**Background**

Harbour authorities and university groups survey the seabed from small boats and quays, often without a crane. They need a torpedo-shaped autonomous underwater vehicle that two people can carry and launch by hand. It maps with side-scan sonar and navigates by an inertial unit and a Doppler log. It also measures currents above and below itself, water temperature and salinity, and it carries a small self-contained camera. As a small instrument maker, we plan to build 25 a year.

**Goals**

- Work at 100 m depth in sea water.
- Run for 8 hours at an average draw of 100 W, cruising at 1.5 m/s. Top speed at least 2.3 m/s.
- Float up by itself when power is lost, in the sea and in fresh water.
- Get satellite fixes and radio contact while afloat, with the antenna at least 80 mm above the top of the hull.
- Charge and transfer data without opening the hull.
- Let a bare hand cut all power from outside.

**Constraints**

- The parallel hull is 190 mm in diameter, to fit our customers' cradles.
- It fits a case 1,900 x 400 x 400 mm inside, complete with everything that sticks out.
- It weighs at most 45 kg, ready for sea.
- It is hoisted by the nose. Count 1,150 N along the hull for a snatch.
- It stands on deck between -10 and 45 °C.
- The existing shore charger gives 29.4 V and 4 A. Computer, sonar and radio come as PC/104 cards.
- The built cost, with instruments, is at most 60,000 euros. Dedicated tooling for the whole vehicle is at most 5,000 euros.

The designer's answer:

**What the sea and the deck ask**

At 100 m the sea presses with 1025 x 9.81 x 100 = 1.0 MPa. Buoyancy is the tighter budget. A vehicle of about 38 kg displaces a little over 38 litres, and sea water is 25 g a litre heavier than fresh, so moving from a lake to the sea changes the lift by about 9.4 N. I want it to be only a few newtons light, so that fins and speed can hold it down.

A pump and ballast tank could absorb that change, but they would have to move a litre against 10 bar and would add another sealed machine. I fix the buoyancy instead. Five stainless blocks under the hull, of 1.1 N each in water, could trim it closer in the sea and come off for fresh water. But that depends on the crew: with the blocks left on in fresh water the vehicle would be 2.8 - 5.5 = -2.7 N light, and sink. I leave them out. My estimate is 2.8 N light in fresh water and 2.8 + 9.4 = 12 N light in the sea, which is more than I want there. Plates and thin shims in the flooded nose cap set the pitch.

**A hull that is its own skin**

The first layout choice is between a pressure canister in a flooded fairing and a hull that serves as the skin. A 3 mm fairing with a 5 mm gap would cut the canister to 174 mm. Over a metre of mid-body that loses 4.6 litres, or 46 N of lift, which is far more than my margin. The skin therefore carries the pressure.

The sections are turned from 6061-T6 and hard anodised. The main tube has a 7 mm wall, or 6 mm in its seal bores, where the hoop stress is 1.0 x 95 / 6 = 16 MPa. The navigation tube is thinned to 4 mm between its joints to save weight, and there the stress is 24 MPa. Buckling matters more: an endless tube of that wall would collapse at about 1.5 MPa. The thin part is only 108 mm long between stiff ends, so it should hold more, but it has to prove that in a pressure test. Our lathe takes 500 mm, which is why the mid-body is two tubes.

From the tail housing forward to the bulkhead, each section joins on a stepped spigot with two O-rings. Six M4 screws sit outside the seals, so no screw hole can leak. A pin at the keel lets a joint close one way only. Fittings stand on weld studs, which leave the wall whole.

**Getting weight low**

The charger's 29.4 V suits seven lithium-ion cells in series, or 25.2 V nominal. Four packs of 252 Wh give 1,008 Wh, which is 10 hours at 100 W. They lie two abreast below the axis, with their middle 35 mm down. Their 5.2 kg lowers the centre of gravity by about 5 mm, and a stainless keel bar lowers it further. The PC/104 stack sits on a deck above them. Rails, tray, deck and boards form one chassis that slides out of the main tube.

Even so, I estimate only 8.7 mm between the centres of gravity and buoyancy. At its rated 0.6 N m the propeller would heel the vehicle by about 0.6 / (373 x 0.0087), or 10.6°, against 9° with ballast blocks under the hull. I accept that at top speed and let the inertial unit correct the sonar picture.

**Pushing and steering through the tail**

The propeller has a 70 mm pitch, so 1,300 rpm corresponds to 1.5 m/s without slip. At 2,400 rpm its pitch speed is 2.8 m/s, which leaves room for slip at 2.3 m/s. A 24 V brushless motor gives 0.6 N m at that speed (150 W) and needs no gearbox. It drives a 10 mm stainless shaft through a bellows coupling. The sea pushes the shaft inward with 79 N. A 6200 bearing takes thrust both ways, and a 6000 floats against a wave spring.

A lip seal alone could hold the pressure, but grit would wear it. A silicon carbide face seal meets the sea, with a grease chamber and the lip seal behind it.

For the fins I compare four servos with two. Opposite fins always move together here, so a yoke joins each pair round the propeller shaft, and two servos are enough. A fin has about 0.0077 m² of area. At 2.3 m/s and a force coefficient of 1, a pair takes 42 N. If the flow stalls, that force acts at mid-chord, 22 mm behind the axis, and asks for 0.92 N m. A servo rated at 0.5 N m can't hold that directly. Through a 24-tooth pinion and a sector of 72-tooth pitch it gives 1.4 N m after losses, with 3 N m at peak. Fins run to ±20°, and the yokes meet hard stops at 23°.

The fin shafts turn in acetal bushes. These have 0.1 mm of play when dry, because acetal swells when wet and warm.

Ashore, someone will lay the vehicle on a fin. With 100 N across the tip, the 9 mm stock sees 100 x 103 / 71 = 145 MPa. The drawn bar yields at 310 or more. The thicker 12 mm journal lies inboard, so an overload bends the fin and its stock before it harms the seal.

**Seen, heard and switched off at the surface**

The vehicle is 12 N light in the sea and 2.8 N in fresh water, and floats with its hull almost awash or just under, so the antenna needs a mast. It lies 92 mm above the hull under resin. A pressure-tight socket beneath keeps the hull dry if the mast is torn off. Eight log transducers, four up and four down, look past the hull at 20° for the currents above and below.

The power key carries a magnet that closes a reed switch inside the hull. Turning it 60° and pulling it out cuts the supply, with no hole in the wall. A wet-mate connector behind a 62 mm opening in the nose cap takes charger and network. While the shore lead is live, the drives stay off.

The recovery eye stands on a post that passes through the cap to the front bulkhead. At 1,150 N each of the post's four M4 screws takes 288 N, and each of the six in a hull joint takes 192 N in shear. Even in the softest class, A4-50, an M4 yields at about 1 kN in shear.

**Making 25**

At this volume the tooling limit settles the plastics. Fins, mast and nose cap could be cast or moulded, but every shape needs a mould. I mill the fins from ASA, print the mast and most of the fittings, and turn the cap from acetal. Sheet parts are laser-cut. Motor, servos, bearings, seals, packs, cards and sensors are bought.

**Closing it up, and opening it again**

The tail is built round the shaft cartridge: yokes and fin shafts, then servo frame, motor and board, then its housing. The chassis is wired on the bench and slides into the main tube from aft. Log, nose and bulkhead follow. No cable runs outside. Plug pairs at the tail joint and the forward joint have enough slack for the hull to open 160 mm, so two hands can reach them. The tail cable and the computer cable are sleeved where they cross cut sheet edges. Leak probes sit in the tail, the battery bay and the nose.

**Check against the brief**

- Depth 100 m: to be tested. The thin navigation tube and the potted log transducers are the places to watch.
- 8 hours at 100 W: 10 hours on nominal capacity; the charge diodes leave the packs a little short of full, and cold and aged packs are to be tested.
- 1.5 m/s cruise and 2.3 m/s top speed: to be tested.
- Floats without power in both waters: calculated, at 2.8 N light in fresh water and 12 N in the sea, and to be trimmed in a tank. Fresh water at 30 °C is about 4 g a litre lighter than cold, which takes 38 x 0.004 x 9.81 = 1.5 N of the 2.8, so the trim must allow for the warmest lake. The crew has no ballast to take off. In the sea a test must show that the fins still hold it down at 1.5 m/s.
- Antenna height: met, 92 mm against the 80 asked. Satellite fixes and radio contact afloat are to be tested.
- Charging and data without opening the hull: met, through the wet-mate connector, which carries 5 A against the charger's 4 A.
- Cutting all power by hand: met, in three moves. The key cuts the vehicle's own supply; the camera and the strobe have cells of their own, which the key leaves live. The camera has its own button, and the strobe is a type that is switched by turning its head, which stands clear of the clamp.
- Hull diameter: met, 190 mm.
- Case: met, at 1,666 mm over the eye, 324 wide over the fins and 360 high from lower rudder to mast, in a case of 1,900 x 400 x 400.
- Mass: 37 kg in the basic fit and an estimated 38 kg with camera and trim, or 19 kg for each of two people, against a limit of 45 kg; to be weighed.
- Hoist: met along the hull by the sums above, and the eye is rated for 230 kg. A sideways pull would lean the post on the acetal cap, so the handling rule is to let the vehicle hang in line. But it floats level, so every hoist begins with a sideways pull. Even the whole snatch, acting 0.122 m out from the bulkhead, gives 1150 x 0.122 = 140 N m. Without the cap's help that puts 95 MPa in the 24.7 mm post, which yields at 240 or more. The two lower screws, 37 mm from the flange's upper edge, take 140 / (2 x 0.037) = 1.9 kN each, and an A4-70 M4 yields at 3.9 kN. All M4 x 12 socket screws are ordered in that class, so that no weaker one gets into the post. The eye itself misses the sideways pull until its maker confirms a rating for it, as the 230 kg holds in line.
- -10 to 45 °C: to be tested.
- PC/104 cards and charger: met, with computer, sonar and radio stacked on the deck, and seven cells that fill at 7 x 4.2 = 29.4 V.
- Side-scan, currents, temperature, salinity and camera: the units are fitted; what they record is to be tested at sea.
- Cost: not costed. Before release the parts, instruments and assembly work have to be priced against 60,000 euros, and the fixtures, such as the stud-welding template, against the 5,000 for tooling. The mould-free plastics, two servos instead of four, and plain turned sections serve it.

**The eye's rating**

The model that follows doesn't have an eye with a confirmed sideways rating. That holds up its release, as an eye that gives way would drop the vehicle.

design.py (build123d, millimetres) builds the pieces and their assembly, and ends with product, the parts list, where each made piece names the folder of its shop programs. Its other words: bodies: what moves as one, the first standing still; joins: how the copies of a body hold; joints: a tree, each at 0 in the pose drawn; after: joints that move first; holds_by: the pair that keeps a setting, or hand, or load; stops: copies that meet at the end of a range; couples: gears, screws, belts and cables; order: each copy with the way it comes from, and how far; show: about six seconds of the product at work; comes_out: pulls right out; yearly: how many are made in a year; spec: the ratings, loads, sizes and flows of such a product; turn: leaves its place by turning; drives: what moves each axis; balances: it walks, flies, swims or balances; harnesses: wires and cables with their ends, holds and runs, cut to length. Part 1 of 4:

FILE: design.py
"""Torpedo-shaped survey AUV of the 190 mm class.

Y points forward, X to starboard, Z up. A station is a distance forward of the propeller nut's tip;
a bearing is an angle round the hull, from the top toward starboard.
"""
import math
from collections import namedtuple

from build123d import *


# ---- Hull
HULL_R = 95
TUBE_BORE_R = 88  # 7 wall
TAIL_ARC, TAIL_TANGENT = 1220, 470  # the tail's outline is one arc
END_CONE_Y, BEARING_HOUSING_Y, FIN_HOUSING_Y, TAIL_HOUSING_Y, MAIN_TUBE_Y = 35, 72, 160, 250, 500
NAV_TUBE_Y = 990  # the lathe takes 500, so the mid-body is two tubes
LOG_Y, NOSE_TUBE_Y, BULKHEAD_Y, CAP_Y, LENGTH = 1170, 1320, 1510, 1522, 1620
TAIL_RECESSES = [(76, 289, 325), (81, 325, 350), (84, 350, 375)]  # radius, from, to
NAV_RECESS_R, NAV_RECESS_FROM = 91, 36  # 4 wall between the joints
CAP_CORNER, CAP_WALL = 50, 6
EDGE = 0.5  # lead-in chamfers
RIM_BREAK = 0.25  # the chamfer round each notch, port and seat in the skin

# ---- Hull joints: a land for the screws, then two O-rings on a smaller diameter, H8/f7
JOINT_R, TAIL_JOINT_R, JOINT_STEP, JOINT_PLAY = 90, 70, 1, 0.04
SPIGOT_LENGTH, SPIGOT_LAND, SPIGOT_WALL = 32, 12, 12
GROOVES, GROOVE_WIDTH, GROOVE_DEPTH = (16, 23.5), 4.8, 2.8
JOINT_SCREW_AT, JOINT_SCREW_SEAT, JOINT_BEARINGS = 7, 4, range(30, 360, 60)  # seats and threads are masked, so the screws bond each section to the anode
RING_FLANGE_R, RING_FLANGE = 92, 3
INDEX_BEARING, INDEX_AT, INDEX_PIN, INDEX_DEPTH = 180, 8, (4, 10), 6.5  # a pin in a slot lets each joint close one way only
PRY_BEARINGS, PRY_NOTCH = (120, 300), (14, 3)  # two screwdrivers part a joint against the drag of its O-rings
PLATE_SCREW_R, PLATE_BEARINGS, CHASSIS_BEARINGS = 82, range(0, 360, 90), (90, 180, 270)
PLATE_TAP = (4, 10.2, 12.5)  # size, thread and depth for an M4 x 12 through a 3 plate
LIMBER_BEARINGS, LIMBER_D = (175, 185), 4  # bilge water runs through the joint rings and the chassis plates to the leak probes
LIMBER_SLOT, LIMBER_SLOT_Z = (16, 6), -73  # and out of the log housing, through the plates at its ends

# ---- Ports: M10 x 1 with a face O-ring, or a plain stem in 14 H7
PORT, PORT_PITCH, PORT_FACE_D, PORT_SEAT_R = 10, 1, 19, 94.2
STEM_D, STEM_GROOVE_R, STEM_RING_R = 14, 5.8, 91

# ---- Propeller and its shaft
HUB_Y, HUB_LENGTH, HUB_R, HUB_BORE = 16, 18, 13, 8
BLADES, BLADE_BEARING = 3, 270
PITCH = 70
BLADE_ROWS = [(9, 12, 5.4), (17, 19, 4.9), (25, 25, 4.3), (33, 28.5, 3.8), (41, 30, 3.4), (49, 29.5, 3),
              (57, 27.5, 2.6), (64, 24, 2.3), (69.5, 17.5, 2), (72, 9, 1.6)]  # radius, chord, thickness
BLADE_FILLET = 2.6
HUB_WASHER, HUB_RECESS_D = (8.4, 16, 1.6), 18  # ISO 7089 M8, sunk in the hub
# The nut, tightened to 6 N m, clamps the hub on a thrust collar (13 MPa), which seats on the shaft's 20 degree cone (100 MPa)
COLLAR_D, COLLAR_THICK, COLLAR_CONE = 22, 3, 20
DRIVE_PIN_Y, DRIVE_PIN, PIN_HOLE, PIN_SLOT = 31.5, (3, 16), 2.98, (20, 3.2, 4.2)
SHAFT_D, SHAFT_COLLAR_D, SHAFT_AFT_Y, SHAFT_FRONT_Y = 10, 13, 7.5, 301
SHAFT_FLAT, SHAFT_FLAT_LENGTH = 0.5, 12
THRUST_BEARING_Y, FLOAT_BEARING_Y = 96, 135  # 6200 and 6000
WAVE_BORE, WAVE_D, WAVE_THICK, WAVE_FREE, WAVE_GAP, WAVE_BITE, WAVES = 18.4, 25.6, 0.3, 2.7, 2, 0.2, 3  # the 6000's preload spring
# A face seal takes the sea's pressure and grit; behind it lie a grease chamber and a lip seal as the second barrier
SEAL_HEAD, SEAL_SEAT, SEAL_CUP, LIP_SEAL, LIP_SEAL_Y, GREASE_D = (22.5, 14.5), (21, 6.6), 5, (19, 7), 64, 17
SEAL_CLIP, SEAL_CLIP_GROOVE = (16.6, 20, 1), 1.1  # DIN 472 19 x 1
CONE_THREAD, CONE_PITCH, CONE_PILOT_R = 36, 1.5, 20
FLOOR_Y, FLOOR_PILOT_R, FLOOR_SCREW_R, DIAGONALS = 150, 47, 35, range(45, 360, 90)

# ---- Fins, measured from their axis
FIN_Y, FIN_TIP, FIN_TRAIL, FIN_GAP, FIN_EDGE = 178, 162, -58, 1.5, 1
FIN_ROWS = [(44, 38, 13.4), (149, 2.5, 7.3)]  # height, leading edge, thickness
FIN_TIP_ROWS = [FIN_ROWS[-1], (154, 0.2, 7), (158, -3.3, 6.6), (160.7, -7.6, 6), (FIN_TIP, -12.5, 5.2)]
FIN_SHOULDER, FIN_SCREW_Z, FIN_SCREW_SEAT, FIN_SHAFT_TOP, FIN_STOCK_D, FIN_PIN_D = 78, 92, 5.4, 96, 9, 7
FIN_DRIVE_Z, FIN_SLOT = 66.5, (18, 3.1)  # a pin along the chord carries the torque
FIN_RANGE = 20  # the controller's limit; the yokes meet their stops at 23

# ---- Fin drives
FIN_RECESS = (64, 220, 249)  # radius, from, to
# Laid on a fin's tip, the vehicle stresses the journal to 66 MPa, the stock to 153 (drawn bar yields at 310 or more) and the fin's socket to 23.
# Beyond 2 g the fin and then its stock give way outside the hull, long before the journal in the seal begins to yield.
FIN_SHAFT_D, FIN_COLLAR_D, FIN_ROOM_R, FIN_BOSS_END, STOP_GAP = 12, 15.5, 44, 9.5, 20.5
FIN_TENON_D, FIN_TENON_TOP = 11, 36.5  # the shaft's cross-drilled end passes its O-ring without touching it
GLAND_D, GLAND_Z, BUSH_Z, BUSH_SEAT_Z, BUSH_SEAT_D, BUSH_FLANGE_D, WASHER_Z = 15.3, 45.5, 48.2, 53.5, 19, 18, 55
YOKE_IN, YOKE_OUT, YOKE_WIDTH, YOKE_NOSE, YOKE_THROAT, YOKE_BACK = 23, 31, 34, 9, 8.5, 15
YOKE_WINDOW, YOKE_CORNER = (28, 14), 4.5
YOKE_SCREW_Z = (YOKE_IN + YOKE_OUT) / 2
MODULE, PINION_TEETH, SECTOR_TEETH, SECTOR_HALF_ANGLE = 1, 24, 72, 27.5
SECTOR_HUB_R, SECTOR_WAIST = 8, (9, 14)  # its flank is drawn in to clear the gland's boss
SECTOR_THICK, SECTOR_SCREW_X, PINION_WIDTH, PINION_Z, PINION_SQUARE, BACKLASH = 5, 11, 6, 30.5, 5, 0.08
GEAR_CENTRES = MODULE * (PINION_TEETH + SECTOR_TEETH) / 2
SERVO_ANGLE = 20
SERVO_X, SERVO_Y = GEAR_CENTRES * math.sin(math.radians(SERVO_ANGLE)), GEAR_CENTRES * math.cos(math.radians(SERVO_ANGLE))
SERVO_BODY, SERVO_OFFSET, SERVO_TOP, SERVO_EAR = (20, 40, 26), 10, 9, 2.5
SERVO_SCREWS = [(x, SERVO_OFFSET + y) for x in (-5, 5) for y in (-24.5, 24.5)]
BRACKET_WIDTH, BRACKET_THICK, BRACKET_TOP = 28, 10, 18
BRACKET_NOTCH = (4, 9)  # lets the servo's lead through

# ---- Tail frame, motor and tail board
FRAME_Y, FRAME_THICK, FRAME_R, FRAME_PILOT = 280, 8, 67, 2
FRAME_SCREW_R, FRAME_BEARINGS, FRAME_WINDOW_R, FRAME_WINDOW_D = 62, (0, 120, 240), 50, 12
MOUNT_Y, MOUNT_FLANGE_R, MOUNT_FLANGE, MOUNT_SCREW_R, MOUNT_WALL = 286.5, 42, 4, 37, 5
MOTOR_Y, MOTOR_R, MOTOR_LENGTH, MOTOR_PILOT_R, MOTOR_SCREW_R = 326, 30, 76, 12.5, 19
COUPLING_Y, COUPLING_LENGTH, COUPLING_SCREWS = 289, 28, (6, 22)
TAIL_BOARD_Y, TAIL_BOARD, POST_AT, POST_D = 415, (92, 92), 37, 8
POSTS = [(x, z) for x in (-POST_AT, POST_AT) for z in (-POST_AT, POST_AT)]

# ---- Chassis, battery and boards
CHASSIS_Y, PLATE_R, PLATE_THICK = MAIN_TUBE_Y + SPIGOT_LENGTH, 87.3, 3
# The chassis rides in on two acetal glides, which keep its plates 1.3 off the seal bore; at home they hang free in the tube's bored end.
CHASSIS_R, GLIDE_BEARINGS, GLIDE_R, GLIDE_D, GLIDE_LENGTH, GLIDE_CHAMFER, GLIDE_ROOM = 86.3, (157, 203), 79.8, 16, 6.8, 1.5, 46
RAIL, RAIL_X, RAIL_LENGTH = 10, 69, 419  # the fore plate stands 1 off its joint ring
PLATE_TOP, LEAD_NOTCH_R, LEAD_NOTCH = 30, 68, 14
KEEL, KEEL_Z = (20, 10), -70.5
GUIDE_PIN, GUIDE_THREAD, GUIDE_NOSE = (4.2, 14), 7, 5
BAY_Y = CHASSIS_Y + PLATE_THICK + RAIL_LENGTH / 2  # the middle of the battery bay
DECK_Z, DECK_THICK, DECK_WIDTH = -5, 2, 150
RAIL_Z, DECK_SCREWS, TRAY_SCREWS = DECK_Z - RAIL / 2, (-185, -60, 60, 185), (-170, -45, 45, 170)
PACK, PACK_SOCKET, PACK_HEADER = (56, 207.3, 56), 14, (13, 9.5, 9)
PAD, PAD_SQUEEZED = (14, 100, 3), 2
TRAY_THICK, TRAY_BEND, TRAY_HALF = 1.5, 1.5, 56.4
TRAY_Z = DECK_Z - PAD_SQUEEZED - PACK[2]
BOARD_THICK, STANDOFF, SPACER = 1.6, 10, 15
CARD = (90, 96)  # PC/104
CARD_HOLES = [(-40, -42.9), (40, -42.9), (-36.2, 42.9), (37.5, 42.9)]  # PC/104
MAIN_BOARD, MAIN_BOARD_Y, STACK_Y = (124, 120), 630, 897
MAIN_BOARD_HOLES = [(x, y) for x in (-57, 57) for y in (-55, 55)] + [(0, -55), (0, 55)]
TRUNK_X, TRUNK_TIES, TIE_SLOT, TIE_BRIDGE = 57, (725, 828, 931), (3, 5), 5
DECK_TIES = [(0, 707), (-TRUNK_X, 552), (0, 795), *[(x, y) for x in (-TRUNK_X, TRUNK_X) for y in TRUNK_TIES]]
REED, REED_X, REED_Y, REED_SCREWS = (20, 44), 74, 598, (-17, 17)
REED_HOLES = [(RAIL_X - REED_X, y) for y in REED_SCREWS]
PROBE, PROBE_Z, PROBE_HOLES = (34, 20), -76, [(-13, -4), (13, -4)]  # the electrodes end under 4 above the bilge
BAY_PROBE_Y, PROBE_KEEL_HOLES = 905, [(x, KEEL_Z - PROBE_Z) for x, z in PROBE_HOLES]  # the battery bay's probe is on the keel's flank, and wet at 0.03 litre
BILGE_LEAD_X, BILGE_LEAD_D = 17, 9  # the way of its lead and plug through the aft plate
INS, INS_Z, INS_FLANGE = (89, 80), -24, 6
INS_SCREWS, INS_DOWELS = [(x, z) for x in (-38, 38) for z in (-38, 38)], [(-22, 41), (22, -41)]

# ---- Velocity log: four beams up
BEAM_TILT, BEAM_FACE, BEAM_D, BEAM_THICK = 20, (33, 32, 78), 50, 10
LOG_BORE_R, LOG_WAIST = 66, 59

# ---- Fittings on the hull
STUD_D, STUD_HEIGHT, STUD_THREAD = 8, 8, 7.2  # fittings are screwed to tapped weld studs, which leave the pressure wall whole
STUD_TOP = HULL_R + STUD_HEIGHT
FOOT_TOP = STUD_TOP + 4
# A stud goes right through a plastic foot, with 0.5 of float all round. The screw, at 2 N m, clamps a washer on the stud's end,
# and the foot bears only a rubber cushion under that washer, squeezed by a fifth: about 1.5 MPa
FOOT_FLOAT, FOOT_WASHER, CUSHION, CUSHION_SQUEEZE = 0.5, (4.3, 15, 1.5), (8, 15, 2), 0.4
FOOT_SEAT, FOOT_RECESS_D = STUD_TOP - CUSHION[2] + CUSHION_SQUEEZE, FOOT_WASHER[1] + 2 * FOOT_FLOAT
MAST_Y, MAST_FOOT, MAST_SCREWS, MAST_BOSS_R = 605, (-55, 87, 32), (-42, 76), 11.5
BOSS_CAP_Z = STUD_TOP + FOOT_WASHER[2]  # the dome's crown is a cap over the aft screw, set on its washer in a bead of soft sealant
MAST_ROWS = [(105, -36, 67, 27), (114, -33, 57, 21), (128, -31, 49, 18), (146, -31, 43, 17),
             (165, -32, 37, 17), (176, -35, 34, 20), (185, -44, 33, 32)]  # height, aft, front, thickness
MAST_HEAD, MAST_HEAD_Z, MAST_TOP = (-58, 36, 54), 182, 198
# Resin lies all round the antenna and down its flexible feed to a moulded collar. Below that the plug floats in a flooded, vented well
ANTENNA, ANTENNA_Y, ANTENNA_Z, RESIN = (36, 62, 7), -17, 187, 2
FEED_D, FEED_COLLAR_Z, FEED_COLLAR, PLUG, PLUG_GAP = 4, 140, 4, (7, 18), 1.5
FEED_BORE_D, WELL_D, WELL_VENT_D = FEED_D + 2 * RESIN, 10, 3
FEED_SOCKET, FEED_SOCKET_BASE = (12, 20), 6
STROBE_Y, STROBE_Z, STROBE_D, STROBE_LENGTH, CLAMP_LENGTH, CLAMP_SCREWS = 745, 123, 21, 90, 30, (-9, 39)
CLAMP_EAR_X = 18
SWITCH_Y, SWITCH_BEARING, SWITCH_SCREWS, HOLDER_D, KEY_R, KEY_HEAD = 595, 76, (23, 41), 24, 108, (22, 10)
KEY_D, KEY_TIP_Y, KEY_DEPTH, KEY_PORCH, KEY_RING_AT = 16, 10, 32, 10, 4  # the O-ring grips from 18 short of home, before the reed closes
KEY_PIN_AT, KEY_TURN = 25.5, 60  # bayonet
MAGNET, MAGNET_COVER = 10, 2  # 4 mT at the reed, which closes at about 1.3
ARRAY_Y, ARRAY, ARRAY_BEARINGS, ARRAY_SCREWS, ARRAY_STEM = 765, (34, 360, 12), (110, -110), (-160, -55, 55, 160), 135
VENT_Y, VENT_SEAT_R = 304, 81.6
ANODE_Y, ANODE_D = 405, 32
CAMERA_Y, CAMERA_HINGE_Z, CAMERA, SADDLE_SCREWS = 1346, 115, (42, 48, 48), (17, 44)
CT_Y, CT_BEARING = 1372, -48
RELIEF_Y, RELIEF_BEARING, RELIEF_D = 1395, 37, 30
DEPTH_Y, DEPTH_BEARING = 1428, 57  # on the parallel hull, where the pressure is static
MODEM_Y, GUARD_HALF, GUARD_DEPTH, GUARD_FOOT, GUARD_WIDTH, GUARD_THICK, GUARD_BEND = 1415, 34, 47, 64, 16, 4, 6
GUARD_SCREWS, GUARD_HOLE, GUARD_SEAT, GUARD_SEAT_D = (-56, 56), 5, 2, 9  # counterbored, to take the same screw as the other feet

# ---- In the flooded cap
TOW_POST_D, TOW_FLANGE, TOW_PILOT, TOW_SCREW_R = 25, (48, 5.5), (12, 1.5), 18.5
EYE_THREAD, EYE_SHANK = 10, 17  # DIN 580 M10
RISER_Z, RISER_D, RISER_LENGTH, RISER_THREAD, RISER_BORE, RISER_FLATS = 50, 22, 40, 12, 6.5, (19, 12)
HAND_HOLE_D = 62

# ---- Trim
# Plates and shims in the cap set the pitch, 3.5 degrees a shim. No ballast comes off for fresh water: left on there, it would sink the vehicle.
# It floats level: 12 N light in the sea, and 2.8 N light in fresh water.
WEIGHTS, WEIGHT_THICK, SHIMS, SHIM_THICK = 6, 6, 2, 1
WEIGHT_R, WEIGHT_TOP, WEIGHT_STUDS, WEIGHT_STUD = 82, -38, [(-35, -54), (35, -54)], 60
BLIND_THREAD = 6.5  # what screws and studs take of the bulkhead's blind holes

AXIS_Z = FIN_TIP  # the lower rudder's tip is the lowest point
COARSE = {3: 0.5, 4: 0.7, 5: 0.8, 8: 1.25, 10: 1.5, 12: 1.75}
FORE, AFT, UP, DOWN, STARBOARD, LARBOARD = (0, 1, 0), (0, -1, 0), (0, 0, 1), (0, 0, -1), (1, 0, 0), (-1, 0, 0)


# ======== Shared geometry
def tail_r(station):
    """The hull's radius at a station of the tail; ahead of it, that of the cylinder."""
    return HULL_R - TAIL_ARC + math.sqrt(TAIL_ARC**2 - max(TAIL_TANGENT - station, 0) ** 2)


def ray(bearing, r=1, y=0):
    """The point r from the hull's axis on a bearing."""
    return Vector(r * math.sin(math.radians(bearing)), y, r * math.cos(math.radians(bearing)))


def half_section(points, plane=Plane.XY):
    """A face to revolve, through (radius, length) points; a third number is the radius of the arc that ends there."""
    with BuildSketch(plane) as sketch:
        with BuildLine():
            for a, b in zip(points, points[1:] + points[:1]):
                RadiusArc(a[:2], b[:2], b[2]) if len(b) == 3 else Line(a[:2], b)
        make_face()
    return sketch.sketch


def spigot(y, way, land=JOINT_R):
    """A hull joint's male outline, from its shoulder at y round its end to the bore."""
    seal, root = land - JOINT_STEP - JOINT_PLAY, land - JOINT_STEP - GROOVE_DEPTH
    points = [(land - JOINT_PLAY, 0), (land - JOINT_PLAY, SPIGOT_LAND - EDGE), (seal, SPIGOT_LAND + EDGE)]
    for start in GROOVES:
        points += [(seal, start), (root, start), (root, start + GROOVE_WIDTH), (seal, start + GROOVE_WIDTH)]
    points += [(seal, SPIGOT_LENGTH - 1.5), (seal - EDGE, SPIGOT_LENGTH), (land - SPIGOT_WALL + EDGE, SPIGOT_LENGTH),
               (land - SPIGOT_WALL, SPIGOT_LENGTH - EDGE)]
    return [(r, y + way * along) for r, along in points]


def socket(y, way, land=JOINT_R, flanged=False):
    """A hull joint's female outline, from its mouth at y inward, with a 20 degree ramp for the O-rings; flanged: it stops a joint ring."""
    step = RING_FLANGE / 2 + 0.05 if flanged else 0
    points = [(RING_FLANGE_R + EDGE, 0), (RING_FLANGE_R + EDGE, step)] if flanged else []
    points += [(land + EDGE, step), (land, step + EDGE), (land, SPIGOT_LAND + 0.2), (land - JOINT_STEP, SPIGOT_LAND + 3),
               (land - JOINT_STEP, SPIGOT_LENGTH + EDGE)]
    return [(r, y + way * along) for r, along in points]


def barrel(length):
    """The outside of a cylindrical hull section, with the broken edges that show as seams."""
    return [(HULL_R - EDGE, 0), (HULL_R, EDGE), (HULL_R, length - EDGE), (HULL_R - EDGE, length)]


def stem(top):
    """The outline of a plain stem through the hull's wall, with its O-ring groove."""
    r = STEM_D / 2 - 0.02
    return [(r - EDGE, TUBE_BORE_R), (r, TUBE_BORE_R + 1), (r, STEM_RING_R - 1), (STEM_GROOVE_R, STEM_RING_R - 1),
            (STEM_GROOVE_R, STEM_RING_R + 1), (r, STEM_RING_R + 1), (r, top)]


Bore = namedtuple("Bore", "at along d depth tap thread pitch sink ream flat", defaults=(0, 0, 0, 0, False, False))


def tapped(at, along, size, thread, depth, pitch=0, flat=False):
    pitch = pitch or COARSE[size]
    return Bore(at, along, size - pitch, depth, size, thread, pitch, flat=flat)


def drill(bores):
    """Cuts drilled, countersunk and tapped holes in the piece being built."""
    for b in bores:
        r = b.d / 2
        if b.tap:
            mouth = [(b.tap / 2, 0), (b.tap / 2, b.thread), (r, b.thread)]
        else:
            mouth = [(b.sink / 2, 0), (r, b.sink / 2 - r)] if b.sink else [(r, 0)]
        tip = 0 if b.flat else r / math.tan(math.radians(59))
        plane = Plane(b.at, z_dir=b.along)
        outline = half_section([(0, 0), *mouth, (r, b.depth), (0, b.depth + tip)], Plane(b.at, plane.x_dir, -plane.y_dir))
        revolve(outline, Axis(b.at, b.along), mode=Mode.SUBTRACT)


def index_hole(y, way, land=JOINT_R):
    return Bore(ray(INDEX_BEARING, land, y + way * INDEX_AT), -ray(INDEX_BEARING), INDEX_PIN[0] - 0.02, INDEX_DEPTH + 0.7, ream=True)


def spigot_holes(y, way, land=JOINT_R):
    return [*[tapped(ray(b, land, y + way * JOINT_SCREW_AT), -ray(b), 4, 7.2, 9) for b in JOINT_BEARINGS], index_hole(y, way, land)]


Notch = namedtuple("Notch", "bearing floor outline")


def socket_notches(y, way, land=JOINT_R, pry=PRY_BEARINGS):
    """The index pin's slot and the pry notches in a socket's mouth, each drawn on a plane just inside the wall."""
    notches = []
    for b, middle, size, turn in [(INDEX_BEARING, INDEX_AT / 2 - 1, (INDEX_AT + INDEX_PIN[0] + 3, INDEX_PIN[0] + 0.2), 90),
                                  *[(b, 0, (PRY_NOTCH[0], 2 * PRY_NOTCH[1]), 0) for b in pry]]:
        with BuildSketch(Plane(ray(b, land - 1, y + way * middle), x_dir=ray(b + 90), z_dir=ray(b))) as sketch:
            SlotOverall(*size, rotation=turn)
        notches.append(Notch(b, land - 1, sketch.sketch))
    return notches


def notch(notches):
    """Cuts them through the wall of the piece being built."""
    for n in notches:
        extrude(n.outline, 12, ray(n.bearing), mode=Mode.SUBTRACT)


def break_rims(section, station):
    """Chamfers the square-walled openings in the skin of the hull section being built, which has its origin at that station."""
    def in_skin(edge):
        return all(abs(math.hypot(p.X, p.Z) - tail_r(station + p.Y)) < 0.005 for p in edge.positions((0, 0.3, 0.6, 1)))

    def is_wall(face, p):
        return face.normal_at(p).get_angle(Vector(p.X, 0, p.Z)) > 55
    chamfer([edge for face in section.faces() for edge in face.edges() if in_skin(edge) and is_wall(face, edge @ 0.5)], RIM_BREAK)


def socket_holes(y, way, land=JOINT_R, proud=1):
    """proud: how far the skin stands over the screw's head."""
    return [Bore(ray(b, land + JOINT_SCREW_SEAT + proud, y + way * JOINT_SCREW_AT), -ray(b), 4.5, 6 + proud, sink=9 + 2 * proud) for b in JOINT_BEARINGS]


def plate_holes(y, along, bearings=PLATE_BEARINGS):
    return [tapped(ray(b, PLATE_SCREW_R, y), along, *PLATE_TAP) for b in bearings]


def port(bearing, y, seat=PORT_SEAT_R):
    return [Bore(ray(bearing, seat + 4, y), -ray(bearing), PORT_FACE_D, 4, flat=True),
            tapped(ray(bearing, seat, y), -ray(bearing), PORT, 9, 11, PORT_PITCH)]


def saddle():
    """Hollows the underside of the fitting being built to the hull's radius."""
    Cylinder(HULL_R, 500, rotation=(90, 0, 0), mode=Mode.SUBTRACT)


STUD_POCKET = Bore((0, 0, HULL_R - 1), UP, STUD_D + 0.6, STUD_HEIGHT + 1, sink=STUD_D + 4.6, flat=True)  # countersunk for the weld
STUD_SCREW_HOLE = Bore((0, 0, FOOT_TOP), DOWN, 4.5, FOOT_TOP - STUD_TOP + 1, sink=9)  # in a metal fitting, which seats on the stud's end


def foot_holes(offsets):
    """In a plastic foot: a loose hole for each weld stud, and the recess for its cushion and washer."""
    return [hole for y in offsets for hole in (STUD_POCKET._replace(at=(0, y, HULL_R - 1), d=STUD_D + 2 * FOOT_FLOAT),
                                               Bore((0, y, FOOT_SEAT), UP, FOOT_RECESS_D, 20, flat=True))]


def block(size, at, corner=0, mode=Mode.ADD):
    """Adds or cuts a box that stands on the point at, with rounded upright corners."""
    with BuildSketch(Plane(at)) as sketch:
        RectangleRounded(*size[:2], corner) if corner else Rectangle(*size[:2])
    extrude(sketch.sketch, size[2], mode=mode)


def rod(d, length, at, along=UP, mode=Mode.ADD):
    """Adds or cuts a cylinder that starts at the point at."""
    with Locations(Plane(at, z_dir=along)):
        Cylinder(d / 2, length, align=(Align.CENTER, Align.CENTER, Align.MIN), mode=mode)


def hexagon(flats, z, height, mode=Mode.ADD):
    with BuildSketch(Plane.XY.offset(z)) as sketch:
        RegularPolygon(flats / 2, 6, major_radius=False)
    extrude(sketch.sketch, height, mode=mode)


def foil(z, trail, lead, thick, edge):
    """A symmetric NACA four-digit section at height z, with a blunt trailing edge."""
    def side(t):
        half = 5 * thick * (0.2969 * math.sqrt(t) - 0.126 * t - 0.3516 * t**2 + 0.2843 * t**3 - 0.1036 * t**4)
        return half + edge / 2 * t, lead - t * (lead - trail)
    flank = [side((k / 10) ** 2) for k in range(1, 11)]
    with BuildSketch(Plane.XY.offset(z)) as sketch:
        with BuildLine():
            skin = Spline(*[(-x, y) for x, y in flank[::-1]], (0, lead), *flank)
            Line(skin @ 1, skin @ 0)
        make_face()
    return sketch.sketch


def tooth_gaps(teeth, angles):
    """The gaps of a 20 degree involute gear, at those angles from X."""
    pitch_r, pressure = MODULE * teeth / 2, math.radians(20)
    base, root, tip = pitch_r * math.cos(pressure), pitch_r - 1.25 * MODULE, pitch_r + 1.1 * MODULE

    def flank(r, side):
        roll = math.acos(min(base / r, 1))
        a = (math.pi * MODULE / 2 + BACKLASH) / (2 * pitch_r) + math.tan(roll) - roll - math.tan(pressure) + pressure
        return r * math.cos(a), side * r * math.sin(a)
    start = max(base, root)
    with BuildSketch() as gap:
        with BuildLine():
            for side in (1, -1):
                Spline(*[flank(start + (tip - start) * k / 4, side) for k in range(5)])
                if root < base:
                    Line(flank(root, side), flank(base, side))
            Line(flank(root, 1), flank(root, -1))
            Line(flank(tip, 1), flank(tip, -1))
        make_face()
    return [gap.face().rotate(Axis.Z, a) for a in angles]


# ======== Propeller drive
def blade_section(r, chord, thick):
    """An elliptic section at radius r, set to the pitch of a right-handed screw."""
    twist, step = math.degrees(math.atan2(PITCH, 2 * math.pi * max(r, 25))), math.pi / 12
    points = [(chord / 2 * math.sin(k * step), thick / 2 * math.cos(k * step)) for k in range(25)]
    with BuildSketch(Plane((0, HUB_LENGTH / 2, r)).rotated((0, 0, twist))) as sketch:
        make_face(Edge.make_spline(points, [(chord / 2 * step, 0)] * 2, parameters=list(range(25)), scale=False))
    return sketch.sketch


HUB_HOLES = [Bore((0, 0, 0), FORE, HUB_RECESS_D, HUB_WASHER[2], flat=True)]


def make_propeller():
    with BuildPart() as blade:
        loft([blade_section(*row) for row in BLADE_ROWS])
        with Locations(Plane((0, HUB_LENGTH / 2, 0), x_dir=DOWN, z_dir=FORE)):
            Cylinder(HUB_R, 2 * HUB_LENGTH)
        fillet([e for e in blade.edges() if e.geom_type == GeomType.BSPLINE and e.bounding_box().max.Z < HUB_R + 1], BLADE_FILLET)
        with BuildSketch(Plane.XZ):
            Polygon((0, 0), *[(ray(b, 200).X, ray(b, 200).Z) for b in (180 / BLADES, -180 / BLADES)], align=None)
        extrude(amount=-HUB_LENGTH, mode=Mode.INTERSECT)
    with BuildPart() as piece:
        add([blade.part.rotate(Axis.Y, 360 * k / BLADES) for k in range(BLADES)])
        rod(HUB_BORE, HUB_LENGTH, (0, 0, 0), FORE, Mode.SUBTRACT)
        with BuildSketch(Plane.XZ.offset(-HUB_LENGTH)):
            SlotOverall(*PIN_SLOT[:2], rotation=90)
        extrude(amount=PIN_SLOT[2], mode=Mode.SUBTRACT)
        drill(HUB_HOLES)
    return piece.part


SHAFT_HOLES = [Bore((HUB_BORE / 2, DRIVE_PIN_Y, 0), LARBOARD, PIN_HOLE, 10, ream=True)]
SHAFT_THREAD_END = HUB_Y + 1
SHAFT_SEAT_R, SHAFT_SLIP_R = SHAFT_D / 2 + 0.002, SHAFT_D / 2 - 0.01  # k5 under the bearings, f7 elsewhere
SHAFT_HUB_R, COLLAR_Y, CONE_SLOPE = HUB_BORE / 2 - 0.015, HUB_Y + HUB_LENGTH, math.tan(math.radians(COLLAR_CONE))
SHAFT_CONE = [(SHAFT_HUB_R, COLLAR_Y), (SHAFT_SLIP_R, COLLAR_Y + (SHAFT_SLIP_R - SHAFT_HUB_R) / CONE_SLOPE)]  # also the seals' lead-in
SHAFT_OUTLINE = [
    (0, SHAFT_AFT_Y), (3.1, SHAFT_AFT_Y), (4, SHAFT_AFT_Y + 0.9), (4, SHAFT_THREAD_END),  # M8
    (3.1, SHAFT_THREAD_END), (3.1, SHAFT_THREAD_END + 2.5), (3.5, SHAFT_THREAD_END + 2.5), (SHAFT_HUB_R, SHAFT_THREAD_END + 3.3), *SHAFT_CONE,
    (SHAFT_SLIP_R, THRUST_BEARING_Y - 1.15), (4.5, THRUST_BEARING_Y - 1.15), (4.5, THRUST_BEARING_Y),  # DIN 6799 groove
    (SHAFT_SEAT_R, THRUST_BEARING_Y), (SHAFT_SEAT_R, THRUST_BEARING_Y + 9), (SHAFT_COLLAR_D / 2, THRUST_BEARING_Y + 9),
    (SHAFT_COLLAR_D / 2, FLOAT_BEARING_Y), (SHAFT_SEAT_R, FLOAT_BEARING_Y), (SHAFT_SEAT_R, FLOAT_BEARING_Y + 8),
    (SHAFT_SLIP_R, FLOAT_BEARING_Y + 9), (SHAFT_SLIP_R, SHAFT_FRONT_Y - EDGE), (SHAFT_SLIP_R - EDGE, SHAFT_FRONT_Y), (0, SHAFT_FRONT_Y)]


def make_propeller_shaft():
    with BuildPart() as piece:
        revolve(half_section(SHAFT_OUTLINE), Axis.Y)
        block((SHAFT_D, SHAFT_FLAT_LENGTH, 2), (0, SHAFT_FRONT_Y - SHAFT_FLAT_LENGTH / 2, SHAFT_D / 2 - SHAFT_FLAT), mode=Mode.SUBTRACT)
        drill(SHAFT_HOLES)
    return piece.part


COLLAR_BORE_R = HUB_BORE / 2 + 0.05
COLLAR_OUTLINE = [(COLLAR_BORE_R, 0), (COLLAR_D / 2, 0), (COLLAR_D / 2, COLLAR_THICK - 0.3), (COLLAR_D / 2 - 0.3, COLLAR_THICK),
                  (SHAFT_HUB_R + COLLAR_THICK * CONE_SLOPE, COLLAR_THICK), (COLLAR_BORE_R, (COLLAR_BORE_R - SHAFT_HUB_R) / CONE_SLOPE)]


def make_thrust_collar():
    """The drive pin keeps it on the shaft, and the face seal closed, while the propeller is off."""
    with BuildPart() as piece:
        revolve(half_section(COLLAR_OUTLINE), Axis.Y)
    return piece.part


CONE_LENGTH = BEARING_HOUSING_Y - END_CONE_Y
CONE_END = THRUST_BEARING_Y - END_CONE_Y - 0.1  # shuts in the thrust bearing's outer ring
SEAL_FACE_Y = COLLAR_Y + COLLAR_THICK + SEAL_HEAD[1]  # the thrust collar holds the seal's spring to its working length
SEAT_FLOOR, LIP_FLOOR = SEAL_FACE_Y + SEAL_SEAT[1] - END_CONE_Y, LIP_SEAL_Y - END_CONE_Y
SEAL_ROOM_R, SEAT_R, LIP_R, CLIP_R, CLIP_FLOOR = 12, SEAL_SEAT[0] / 2, LIP_SEAL[0] / 2, SEAL_CLIP[1] / 2, LIP_FLOOR + LIP_SEAL[1]
CONE_BORE_D, CONE_FLOOR = 25, CLIP_FLOOR + 4
END_CONE_OUTLINE = [
    (SEAL_ROOM_R, 0), (tail_r(END_CONE_Y), 0), (tail_r(BEARING_HOUSING_Y - EDGE), CONE_LENGTH - EDGE, -TAIL_ARC),
    (tail_r(BEARING_HOUSING_Y) - EDGE, CONE_LENGTH), (CONE_PILOT_R - 0.02, CONE_LENGTH),
    (CONE_PILOT_R - 0.02, CONE_LENGTH + 3), (CONE_PILOT_R - 1.6, CONE_LENGTH + 3), (CONE_PILOT_R - 1.6, CONE_LENGTH + 5.7),
    (CONE_PILOT_R - 0.02, CONE_LENGTH + 5.7), (CONE_PILOT_R - 0.02, CONE_LENGTH + 8.5), (CONE_PILOT_R - EDGE, CONE_LENGTH + 9.5),
    (CONE_THREAD / 2 - 1.2, CONE_LENGTH + 9.5), (CONE_THREAD / 2 - 1.2, CONE_LENGTH + 13), (CONE_THREAD / 2, CONE_LENGTH + 13),
    (CONE_THREAD / 2, CONE_END - 1.2), (CONE_THREAD / 2 - 1.2, CONE_END), (CONE_BORE_D / 2, CONE_END), (CONE_BORE_D / 2, CONE_FLOOR),
    (LIP_R + EDGE, CONE_FLOOR), (LIP_R, CONE_FLOOR - 1), (LIP_R, CLIP_FLOOR + SEAL_CLIP_GROOVE), (CLIP_R, CLIP_FLOOR + SEAL_CLIP_GROOVE),
    (CLIP_R, CLIP_FLOOR), (LIP_R, CLIP_FLOOR), (LIP_R, LIP_FLOOR), (GREASE_D / 2, LIP_FLOOR),  # 10 x 19 x 7 lip seal: 19 H8
    (GREASE_D / 2, SEAT_FLOOR), (SEAT_R, SEAT_FLOOR), (SEAT_R, SEAT_FLOOR - SEAL_CUP),  # EN 12756 seat for a 10 shaft: 21 H8
    (SEAT_R + EDGE, SEAT_FLOOR - SEAL_CUP - 1.5), (SEAL_ROOM_R, SEAT_FLOOR - SEAL_CUP - 1.5)]
END_CONE_HOLES = [Bore(ray(b, 26, 28), -ray(b), 4, 6) for b in (90, 270)]  # for a pin spanner


def make_end_cone():
    with BuildPart() as piece:
        revolve(half_section(END_CONE_OUTLINE), Axis.Y)
        drill(END_CONE_HOLES)
    return piece.part


def from_station(y0, points):
    return [(p[0], p[1] - y0, *p[2:]) for p in points]


BEARING_HOUSING_OUTLINE = from_station(BEARING_HOUSING_Y, [
    (CONE_PILOT_R + EDGE, BEARING_HOUSING_Y), (tail_r(BEARING_HOUSING_Y), BEARING_HOUSING_Y),
    (tail_r(FIN_HOUSING_Y - EDGE), FIN_HOUSING_Y - EDGE, -TAIL_ARC), (tail_r(FIN_HOUSING_Y) - EDGE, FIN_HOUSING_Y),
    (FLOOR_PILOT_R + EDGE, FIN_HOUSING_Y), (FLOOR_PILOT_R, FIN_HOUSING_Y - 1.5), (FLOOR_PILOT_R, FLOOR_Y), (10, FLOOR_Y),
    (10, FLOAT_BEARING_Y + 8 + WAVE_GAP), (13, FLOAT_BEARING_Y + 8 + WAVE_GAP), (13, THRUST_BEARING_Y + 9.3), (13.3, THRUST_BEARING_Y + 9),  # 6000: 26 H7
    (15, THRUST_BEARING_Y + 9), (15, THRUST_BEARING_Y + 1), (15.5, THRUST_BEARING_Y + EDGE),  # 6200: 30 H7
    (CONE_THREAD / 2 + 0.3, THRUST_BEARING_Y + EDGE), (CONE_THREAD / 2 + 0.3, THRUST_BEARING_Y - 3), (CONE_THREAD / 2, THRUST_BEARING_Y - 3),
    (CONE_THREAD / 2, BEARING_HOUSING_Y + 10), (CONE_PILOT_R, BEARING_HOUSING_Y + 10), (CONE_PILOT_R, BEARING_HOUSING_Y + 1.5)])
BEARING_HOUSING_HOLES = [tapped(ray(b, FLOOR_SCREW_R, FLOOR_Y - BEARING_HOUSING_Y), AFT, 4, 10.5, 13) for b in DIAGONALS]
BEARING_HOUSING_HOLES += [Bore(ray(b, 27, FLOOR_Y - BEARING_HOUSING_Y), AFT, 22, 28) for b in PLATE_BEARINGS]  # lightening


def make_bearing_housing():
    with BuildPart() as piece:
        revolve(half_section(BEARING_HOUSING_OUTLINE), Axis.Y)
        drill(BEARING_HOUSING_HOLES)
    return piece.part


FRAME_OUTLINE = [
    (7, 0), (TAIL_JOINT_R - SPIGOT_WALL - EDGE, 0), (TAIL_JOINT_R - SPIGOT_WALL - 0.02, EDGE), (TAIL_JOINT_R - SPIGOT_WALL - 0.02, FRAME_PILOT),
    (FRAME_R, FRAME_PILOT), (FRAME_R, FRAME_THICK - EDGE), (FRAME_R - EDGE, FRAME_THICK), (MOUNT_FLANGE_R + 0.3, FRAME_THICK),
    (MOUNT_FLANGE_R, FRAME_THICK - 0.3), (MOUNT_FLANGE_R, MOUNT_Y - FRAME_Y), (7, MOUNT_Y - FRAME_Y)]
BRACKET_SCREWS = [Vector(SERVO_X + x, 0, BRACKET_TOP - BRACKET_THICK / 2) for x in (-8, 8)]
FRAME_HOLES = [
    *[Bore(ray(b, FRAME_SCREW_R, FRAME_THICK), AFT, 4.5, 7) for b in FRAME_BEARINGS],
    *[Bore(ray(b, FRAME_WINDOW_R, FRAME_THICK), AFT, FRAME_WINDOW_D, 9) for b in (90, 180)],
    *[tapped(ray(b, MOUNT_SCREW_R, MOUNT_Y - FRAME_Y), AFT, 4, 8, 9.5) for b in PLATE_BEARINGS],
    *[Bore((x, FRAME_THICK, z), AFT, 4.5, 9) for x, z in POSTS],
    *[Bore(p.rotate(Axis.Y, b) + (0, MOUNT_Y - FRAME_Y, 0), AFT, 3.4, 8, sink=6.9) for p in BRACKET_SCREWS for b in (0, 90)]]


def make_tail_frame():
    with BuildPart() as piece:
        revolve(half_section(FRAME_OUTLINE), Axis.Y)
        drill(FRAME_HOLES)
    return piece.part


MOUNT_LENGTH = MOTOR_Y - MOUNT_Y
MOUNT_OUTLINE = [
    (25, 0), (MOUNT_FLANGE_R - EDGE, 0), (MOUNT_FLANGE_R - 0.02, EDGE), (MOUNT_FLANGE_R - 0.02, MOUNT_FLANGE), (29, MOUNT_FLANGE),
    (29, MOUNT_LENGTH - EDGE), (29 - EDGE, MOUNT_LENGTH), (MOTOR_PILOT_R + EDGE, MOUNT_LENGTH), (MOTOR_PILOT_R, MOUNT_LENGTH - EDGE),
    (MOTOR_PILOT_R, MOUNT_LENGTH - MOUNT_WALL), (25, MOUNT_LENGTH - MOUNT_WALL)]
MOUNT_HOLES = [*[Bore(ray(b, MOUNT_SCREW_R), FORE, 4.5, 5) for b in PLATE_BEARINGS],
               *[Bore(ray(b, MOTOR_SCREW_R, MOUNT_LENGTH), AFT, 4.5, 6) for b in DIAGONALS],
               *[Bore(ray(b, 29, 22), -ray(b), 16, 7) for b in (0, 180)]]  # windows for the coupling's key


def make_motor_mount():
    with BuildPart() as piece:
        revolve(half_section(MOUNT_OUTLINE), Axis.Y)
        drill(MOUNT_HOLES)
    return piece.part


POST_LENGTH = TAIL_BOARD_Y - FRAME_Y - FRAME_THICK
POST_HOLES = [tapped((0, 0, 0), UP, 4, 9.5, 12), tapped((0, 0, POST_LENGTH), DOWN, 3, 8, 10)]


def make_board_post():
    with BuildPart() as piece:
        hexagon(POST_D, 0, POST_LENGTH)
        drill(POST_HOLES)
    return piece.part


# ======== Fins and their drives
FIN_SKIN_Y = FIN_HOUSING_Y + 0.3  # the housing seats on its floor, so its shoulder stands clear
FIN_HOUSING_OUTLINE = from_station(FIN_HOUSING_Y, [
    (6, FLOOR_Y), (FLOOR_PILOT_R - EDGE, FLOOR_Y), (FLOOR_PILOT_R - 0.02, FLOOR_Y + 1), (FLOOR_PILOT_R - 0.02, FLOOR_Y + 3),
    (FLOOR_PILOT_R - 1.6, FLOOR_Y + 3), (FLOOR_PILOT_R - 1.6, FLOOR_Y + 5.7), (FLOOR_PILOT_R - 0.02, FLOOR_Y + 5.7),
    (FLOOR_PILOT_R - 0.02, FIN_SKIN_Y), (tail_r(FIN_SKIN_Y) - RIM_BREAK, FIN_SKIN_Y), (tail_r(FIN_SKIN_Y + RIM_BREAK), FIN_SKIN_Y + RIM_BREAK),
    (tail_r(TAIL_HOUSING_Y - EDGE), TAIL_HOUSING_Y - EDGE, -TAIL_ARC), (tail_r(TAIL_HOUSING_Y) - EDGE, TAIL_HOUSING_Y),
    *spigot(TAIL_HOUSING_Y, 1, TAIL_JOINT_R),
    (TAIL_JOINT_R - SPIGOT_WALL, FIN_RECESS[2]), FIN_RECESS[::2], FIN_RECESS[:2], (TAIL_JOINT_R - SPIGOT_WALL, FIN_RECESS[1]),
    (TAIL_JOINT_R - SPIGOT_WALL, FIN_Y + 22), (55, FIN_Y + 16), (50, FIN_Y + FIN_BOSS_END),
    (FIN_ROOM_R, FIN_Y + FIN_BOSS_END), (FIN_ROOM_R, FIN_Y - STOP_GAP), (6, FIN_Y - STOP_GAP)])
FIN_HOUSING_HOLES = [
    *spigot_holes(TAIL_HOUSING_Y - FIN_HOUSING_Y, 1, TAIL_JOINT_R),
    *[tapped(ray(b, FRAME_SCREW_R, FRAME_Y + FRAME_PILOT - FIN_HOUSING_Y), AFT, 4, 7.5, 10) for b in FRAME_BEARINGS],
    *[Bore(ray(b, FLOOR_SCREW_R, FLOOR_Y - FIN_HOUSING_Y), FORE, 4.5, 8) for b in DIAGONALS]]
FIN_BEARINGS = range(0, 360, 90)


def make_fin_housing():
    with BuildPart() as piece:
        revolve(half_section(FIN_HOUSING_OUTLINE), Axis.Y)
        for b in FIN_BEARINGS:
            for d, floor in ((FIN_SHAFT_D + 0.2, FIN_ROOM_R - 2), (GLAND_D, GLAND_Z), (BUSH_SEAT_D, BUSH_SEAT_Z)):
                rod(d, 25, ray(b, floor, FIN_Y - FIN_HOUSING_Y), ray(b), Mode.SUBTRACT)
        break_rims(piece, FIN_HOUSING_Y)
        drill(FIN_HOUSING_HOLES)
    return piece.part


FIN_HOLES = [Bore((0, 0, WASHER_Z + 4), UP, FIN_STOCK_D, FIN_SHOULDER - WASHER_Z - 4, flat=True),
             Bore((0, 0, FIN_SHOULDER), UP, FIN_PIN_D, FIN_SHAFT_TOP - FIN_SHOULDER + 1),
             Bore((-FIN_SCREW_SEAT - 1, 0, FIN_SCREW_Z), STARBOARD, 3.2, 2 * FIN_SCREW_SEAT + 2, sink=8.7)]


def fin_sections(rows):
    return [foil(z, FIN_TRAIL, lead, thick, FIN_EDGE) for z, lead, thick in rows]


def make_fin():
    slope = tail_r(FIN_Y + 0.5) - tail_r(FIN_Y - 0.5)
    with BuildPart() as piece:
        for rows in (FIN_ROWS, FIN_TIP_ROWS):
            loft(fin_sections(rows))
        split(bisect_by=Plane((0, 0, tail_r(FIN_Y) + FIN_GAP), z_dir=(0, -slope, 1)))  # the root follows the cone
        with BuildSketch(Plane.XY.offset(FIN_DRIVE_Z + 2)):
            SlotOverall(*FIN_SLOT, rotation=90)
        extrude(amount=-15, mode=Mode.SUBTRACT)
        drill(FIN_HOLES)
    return piece.part


FIN_JOURNAL_R, FIN_STOCK_R, FIN_PIN_R, FIN_TENON_R = (d / 2 - 0.025 for d in (FIN_SHAFT_D, FIN_STOCK_D, FIN_PIN_D, FIN_TENON_D))
FIN_SHAFT_OUTLINE = [
    (0, YOKE_IN), (FIN_TENON_R - EDGE, YOKE_IN), (FIN_TENON_R, YOKE_IN + EDGE), (FIN_TENON_R, FIN_TENON_TOP),
    (FIN_JOURNAL_R, FIN_TENON_TOP + 2), (FIN_JOURNAL_R, WASHER_Z + 1), (FIN_COLLAR_D / 2, WASHER_Z + 1),
    (FIN_COLLAR_D / 2, WASHER_Z + 3), (FIN_STOCK_R + 1, WASHER_Z + 3), (FIN_STOCK_R, WASHER_Z + 4, 1), (FIN_STOCK_R, FIN_SHOULDER), (FIN_PIN_R, FIN_SHOULDER),
    (FIN_PIN_R, FIN_SHAFT_TOP - EDGE), (FIN_PIN_R - EDGE, FIN_SHAFT_TOP), (0, FIN_SHAFT_TOP)]
FIN_SHAFT_HOLES = [tapped((0, FIN_TENON_D / 2, YOKE_SCREW_Z), AFT, 3, FIN_TENON_D + 1, FIN_TENON_D + 2),
                   tapped((FIN_PIN_D / 2, 0, FIN_SCREW_Z), LARBOARD, 3, FIN_PIN_D + 1, FIN_PIN_D + 2),
                   Bore((0, FIN_STOCK_D / 2, FIN_DRIVE_Z), AFT, PIN_HOLE, FIN_STOCK_D + 2, ream=True)]


def make_fin_shaft():
    with BuildPart() as piece:
        revolve(half_section(FIN_SHAFT_OUTLINE, Plane.XZ), Axis.Z)
        drill(FIN_SHAFT_HOLES)
    return piece.part


BUSH_R, BUSH_BORE_R = GLAND_D / 2 + 0.035, FIN_SHAFT_D / 2 + 0.06  # pressing closes the bore to 12.05: 0.1 of play dry, 0.06 wet and warm
BUSH_OUTLINE = from_station(BUSH_Z, [
    (BUSH_BORE_R, BUSH_Z), (BUSH_R - 0.3, BUSH_Z), (BUSH_R, BUSH_Z + 0.6), (BUSH_R, BUSH_SEAT_Z), (BUSH_FLANGE_D / 2, BUSH_SEAT_Z), (BUSH_FLANGE_D / 2, WASHER_Z),
    (BUSH_BORE_R + 0.3, WASHER_Z), (BUSH_BORE_R, WASHER_Z - 0.3)])

def make_fin_bush():
    with BuildPart() as piece:
        revolve(half_section(BUSH_OUTLINE, Plane.XZ), Axis.Z)
    return piece.part


YOKE_HOLES = [
    *[Bore((0, YOKE_NOSE, z), AFT, 3.2, YOKE_NOSE + YOKE_BACK + 0.5) for z in (-YOKE_SCREW_Z, YOKE_SCREW_Z)],
    Bore((0, 0, -YOKE_OUT), UP, FIN_TENON_D - 0.2, 10, sink=FIN_TENON_D + 0.8),
    Bore((0, 0, YOKE_OUT), DOWN, FIN_TENON_D, 2 * YOKE_OUT + 1.2, sink=FIN_TENON_D + 0.8, ream=True),
    *[tapped((x, 0, way * YOKE_OUT), (0, 0, -way), 3, 9, 10) for way in (1, -1) for x in (-SECTOR_SCREW_X, SECTOR_SCREW_X)]]


def make_yoke():
    """Joins a pair's two shafts round the propeller shaft; its back corners are the hard stops."""
    with BuildPart() as piece:
        with BuildSketch(Plane.XZ.offset(-YOKE_NOSE)):
            RectangleRounded(YOKE_WIDTH, 2 * YOKE_OUT, 1)
            RectangleRounded(*YOKE_WINDOW, YOKE_CORNER, mode=Mode.SUBTRACT)
        extrude(amount=YOKE_NOSE + YOKE_BACK)
        with BuildSketch(Plane.XZ.offset(-YOKE_NOSE)):
            Rectangle(YOKE_WIDTH, 2 * YOKE_IN)
        extrude(amount=YOKE_NOSE + YOKE_THROAT, mode=Mode.SUBTRACT)
        drill(YOKE_HOLES)
    return piece.part


SECTOR_HOLES = [Bore((0, 0, SECTOR_THICK), DOWN, FIN_TENON_D, 7, sink=FIN_TENON_D + 0.8, ream=True),
                *[Bore((x, 0, SECTOR_THICK), DOWN, 3.4, 6, sink=6.7) for x in (-SECTOR_SCREW_X, SECTOR_SCREW_X)]]


def sector_blank():
    middle = 90 - SERVO_ANGLE
    with BuildSketch() as sketch:
        with BuildLine():
            rim = CenterArc((0, 0), MODULE * (SECTOR_TEETH / 2 + 1), middle - SECTOR_HALF_ANGLE, 2 * SECTOR_HALF_ANGLE)
            Polyline(rim @ 1, (-SECTOR_WAIST[0], 0), (SECTOR_WAIST[0], 0), SECTOR_WAIST, rim @ 0)
        make_face()
        SlotCenterToCenter(2 * SECTOR_SCREW_X, 2 * SECTOR_HUB_R)
        fillet([v for v in sketch.vertices() if 0 < v.Y < SECTOR_WAIST[1] + 1 and abs(v.X) < SECTOR_SCREW_X - 1], 1.5)
    return sketch.sketch


def make_sector_gear():
    step = 360 / SECTOR_TEETH
    gaps = [90 - SERVO_ANGLE - SECTOR_HALF_ANGLE + k * step for k in range(round(2 * SECTOR_HALF_ANGLE / step) + 1)]
    with BuildPart() as piece:
        extrude(sector_blank(), SECTOR_THICK, UP)
        extrude(tooth_gaps(SECTOR_TEETH, gaps), SECTOR_THICK, UP, mode=Mode.SUBTRACT)
        drill(SECTOR_HOLES)
    return piece.part


PINION_R = MODULE * (PINION_TEETH / 2 + 1)


def make_pinion():
    with BuildPart() as piece:
        with BuildSketch():
            Circle(PINION_R)
            Rectangle(PINION_SQUARE, PINION_SQUARE, mode=Mode.SUBTRACT)
        extrude(amount=PINION_WIDTH)
        extrude(tooth_gaps(PINION_TEETH, [360 * k / PINION_TEETH for k in range(PINION_TEETH)]), PINION_WIDTH, UP, mode=Mode.SUBTRACT)
    return piece.part


BRACKET_AFT, BRACKET_FRONT = STOP_GAP - SERVO_Y, FRAME_Y - FIN_Y - SERVO_Y  # from the servo's output
SERVO_END = SERVO_OFFSET + SERVO_BODY[1] / 2
BRACKET_TOP_HOLES = [tapped((x, y, 0), DOWN, 3, 6.5, 8) for x, y in SERVO_SCREWS]
BRACKET_END_HOLES = [tapped((p.X - SERVO_X, BRACKET_FRONT, -BRACKET_THICK / 2), AFT, 3, 7, 9) for p in BRACKET_SCREWS]


def bracket_outline():
    with BuildSketch() as sketch:
        with Locations((0, (BRACKET_AFT + BRACKET_FRONT) / 2)):
            RectangleRounded(BRACKET_WIDTH, BRACKET_FRONT - BRACKET_AFT, 1)
        with Locations((0, SERVO_OFFSET)):
            RectangleRounded(SERVO_BODY[0] + 0.4, SERVO_BODY[1] + 0.4, 3.5, mode=Mode.SUBTRACT)
    return sketch.sketch


def make_servo_bracket():
    with BuildPart() as piece:
        extrude(bracket_outline(), -BRACKET_THICK)
        with BuildSketch(Plane((0, SERVO_END, 0))):
            SlotOverall(2 * BRACKET_NOTCH[1], BRACKET_NOTCH[0], rotation=90)
        extrude(amount=-BRACKET_THICK, mode=Mode.SUBTRACT)
        drill(BRACKET_TOP_HOLES + BRACKET_END_HOLES)
    return piece.part


# ======== Hull
TAIL_HOUSING_OUTLINE = from_station(TAIL_HOUSING_Y, [
    (tail_r(TAIL_HOUSING_Y) - RIM_BREAK, TAIL_HOUSING_Y), (tail_r(TAIL_HOUSING_Y + RIM_BREAK), TAIL_HOUSING_Y + RIM_BREAK),
    (HULL_R, TAIL_TANGENT, -TAIL_ARC), (HULL_R, MAIN_TUBE_Y - EDGE), (HULL_R - EDGE, MAIN_TUBE_Y),
    *socket(MAIN_TUBE_Y, -1, flanged=True)[:-1], (89, 430), (86, 380), *[(r, y) for r, *span in TAIL_RECESSES[::-1] for y in span[::-1]],
    (TAIL_JOINT_R - JOINT_STEP, TAIL_RECESSES[0][1]),
    *socket(TAIL_HOUSING_Y, 1, TAIL_JOINT_R)[-2::-1]])
TAIL_HOUSING_HOLES = socket_holes(0, 1, TAIL_JOINT_R, proud=3.8) + socket_holes(MAIN_TUBE_Y - TAIL_HOUSING_Y, -1)
TAIL_HOUSING_PORTS = port(0, VENT_Y - TAIL_HOUSING_Y, VENT_SEAT_R)
TAIL_HOUSING_NOTCHES = socket_notches(0, 1, TAIL_JOINT_R) + socket_notches(MAIN_TUBE_Y - TAIL_HOUSING_Y, -1)


def make_tail_housing():
    with BuildPart() as piece:
        revolve(half_section(TAIL_HOUSING_OUTLINE), Axis.Y)
        drill(TAIL_HOUSING_HOLES + TAIL_HOUSING_PORTS)
        notch(TAIL_HOUSING_NOTCHES)
        break_rims(piece, TAIL_HOUSING_Y)
    return piece.part


PROBE_POSTS = [(x, PROBE_Z + z) for x, z in PROBE_HOLES]
JOINT_RING_OUTLINE = [*spigot(0, -1)[:0:-1], (JOINT_R - JOINT_PLAY, -RING_FLANGE / 2), (RING_FLANGE_R, -RING_FLANGE / 2),
                      (RING_FLANGE_R, RING_FLANGE / 2), (JOINT_R - JOINT_PLAY, RING_FLANGE / 2), *spigot(0, 1)[1:]]
JOINT_RING_HOLES = [hole for way in (-1, 1) for hole in (*spigot_holes(0, way), *plate_holes(way * SPIGOT_LENGTH, (0, -way, 0), CHASSIS_BEARINGS),
                                                         *[tapped((x, way * SPIGOT_LENGTH, z), (0, -way, 0), 3, 7, 9) for x, z in PROBE_POSTS])]
JOINT_RING_HOLES += [Bore(ray(b, PLATE_SCREW_R, way * SPIGOT_LENGTH), (0, -way, 0), LIMBER_D, SPIGOT_LENGTH + 1) for way in (-1, 1) for b in LIMBER_BEARINGS]


def make_joint_ring():
    with BuildPart() as piece:
        revolve(half_section(JOINT_RING_OUTLINE), Axis.Y)
        drill(JOINT_RING_HOLES)
    return piece.part


def tube_outline(length, flanged=False, bored=SPIGOT_LENGTH + EDGE):
    """bored: how far the forward seal bore goes in."""
    return [*barrel(length), *socket(length, -1, flanged=flanged)[:-1], (JOINT_R - JOINT_STEP, length - bored), (TUBE_BORE_R, length - bored - 1),
            (TUBE_BORE_R, SPIGOT_LENGTH + EDGE + 1), *socket(0, 1, flanged=flanged)[::-1]]


def tube_holes(length):
    return socket_holes(0, 1) + socket_holes(length, -1)


def tube_notches(length):
    return socket_notches(0, 1) + socket_notches(length, -1)


MAIN_TUBE_OUTLINE = tube_outline(NAV_TUBE_Y - MAIN_TUBE_Y, flanged=True, bored=GLIDE_ROOM)
MAIN_TUBE_HOLES, MAIN_TUBE_NOTCHES = tube_holes(NAV_TUBE_Y - MAIN_TUBE_Y), tube_notches(NAV_TUBE_Y - MAIN_TUBE_Y)
MAIN_TUBE_PORTS = [*port(0, MAST_Y - MAIN_TUBE_Y),
                   *[Bore(ray(b, HULL_R, ARRAY_Y + ARRAY_STEM - MAIN_TUBE_Y), -ray(b), STEM_D, 10, sink=15.6, ream=True) for b in ARRAY_BEARINGS]]


def make_main_tube():
    with BuildPart() as piece:
        revolve(half_section(MAIN_TUBE_OUTLINE), Axis.Y)
        drill(MAIN_TUBE_HOLES + MAIN_TUBE_PORTS)
        notch(MAIN_TUBE_NOTCHES)
        break_rims(piece, MAIN_TUBE_Y)
    return piece.part


NAV_LENGTH = LOG_Y - NAV_TUBE_Y
NAV_TUBE_OUTLINE = [*barrel(NAV_LENGTH), *socket(NAV_LENGTH, -1)[:-1], (JOINT_R - JOINT_STEP, NAV_LENGTH - NAV_RECESS_FROM),
                    (NAV_RECESS_R, NAV_LENGTH - NAV_RECESS_FROM), (NAV_RECESS_R, NAV_RECESS_FROM), (JOINT_R - JOINT_STEP, NAV_RECESS_FROM),
                    *socket(0, 1, flanged=True)[-2::-1]]
NAV_TUBE_HOLES, NAV_TUBE_NOTCHES = tube_holes(NAV_LENGTH), tube_notches(NAV_LENGTH)
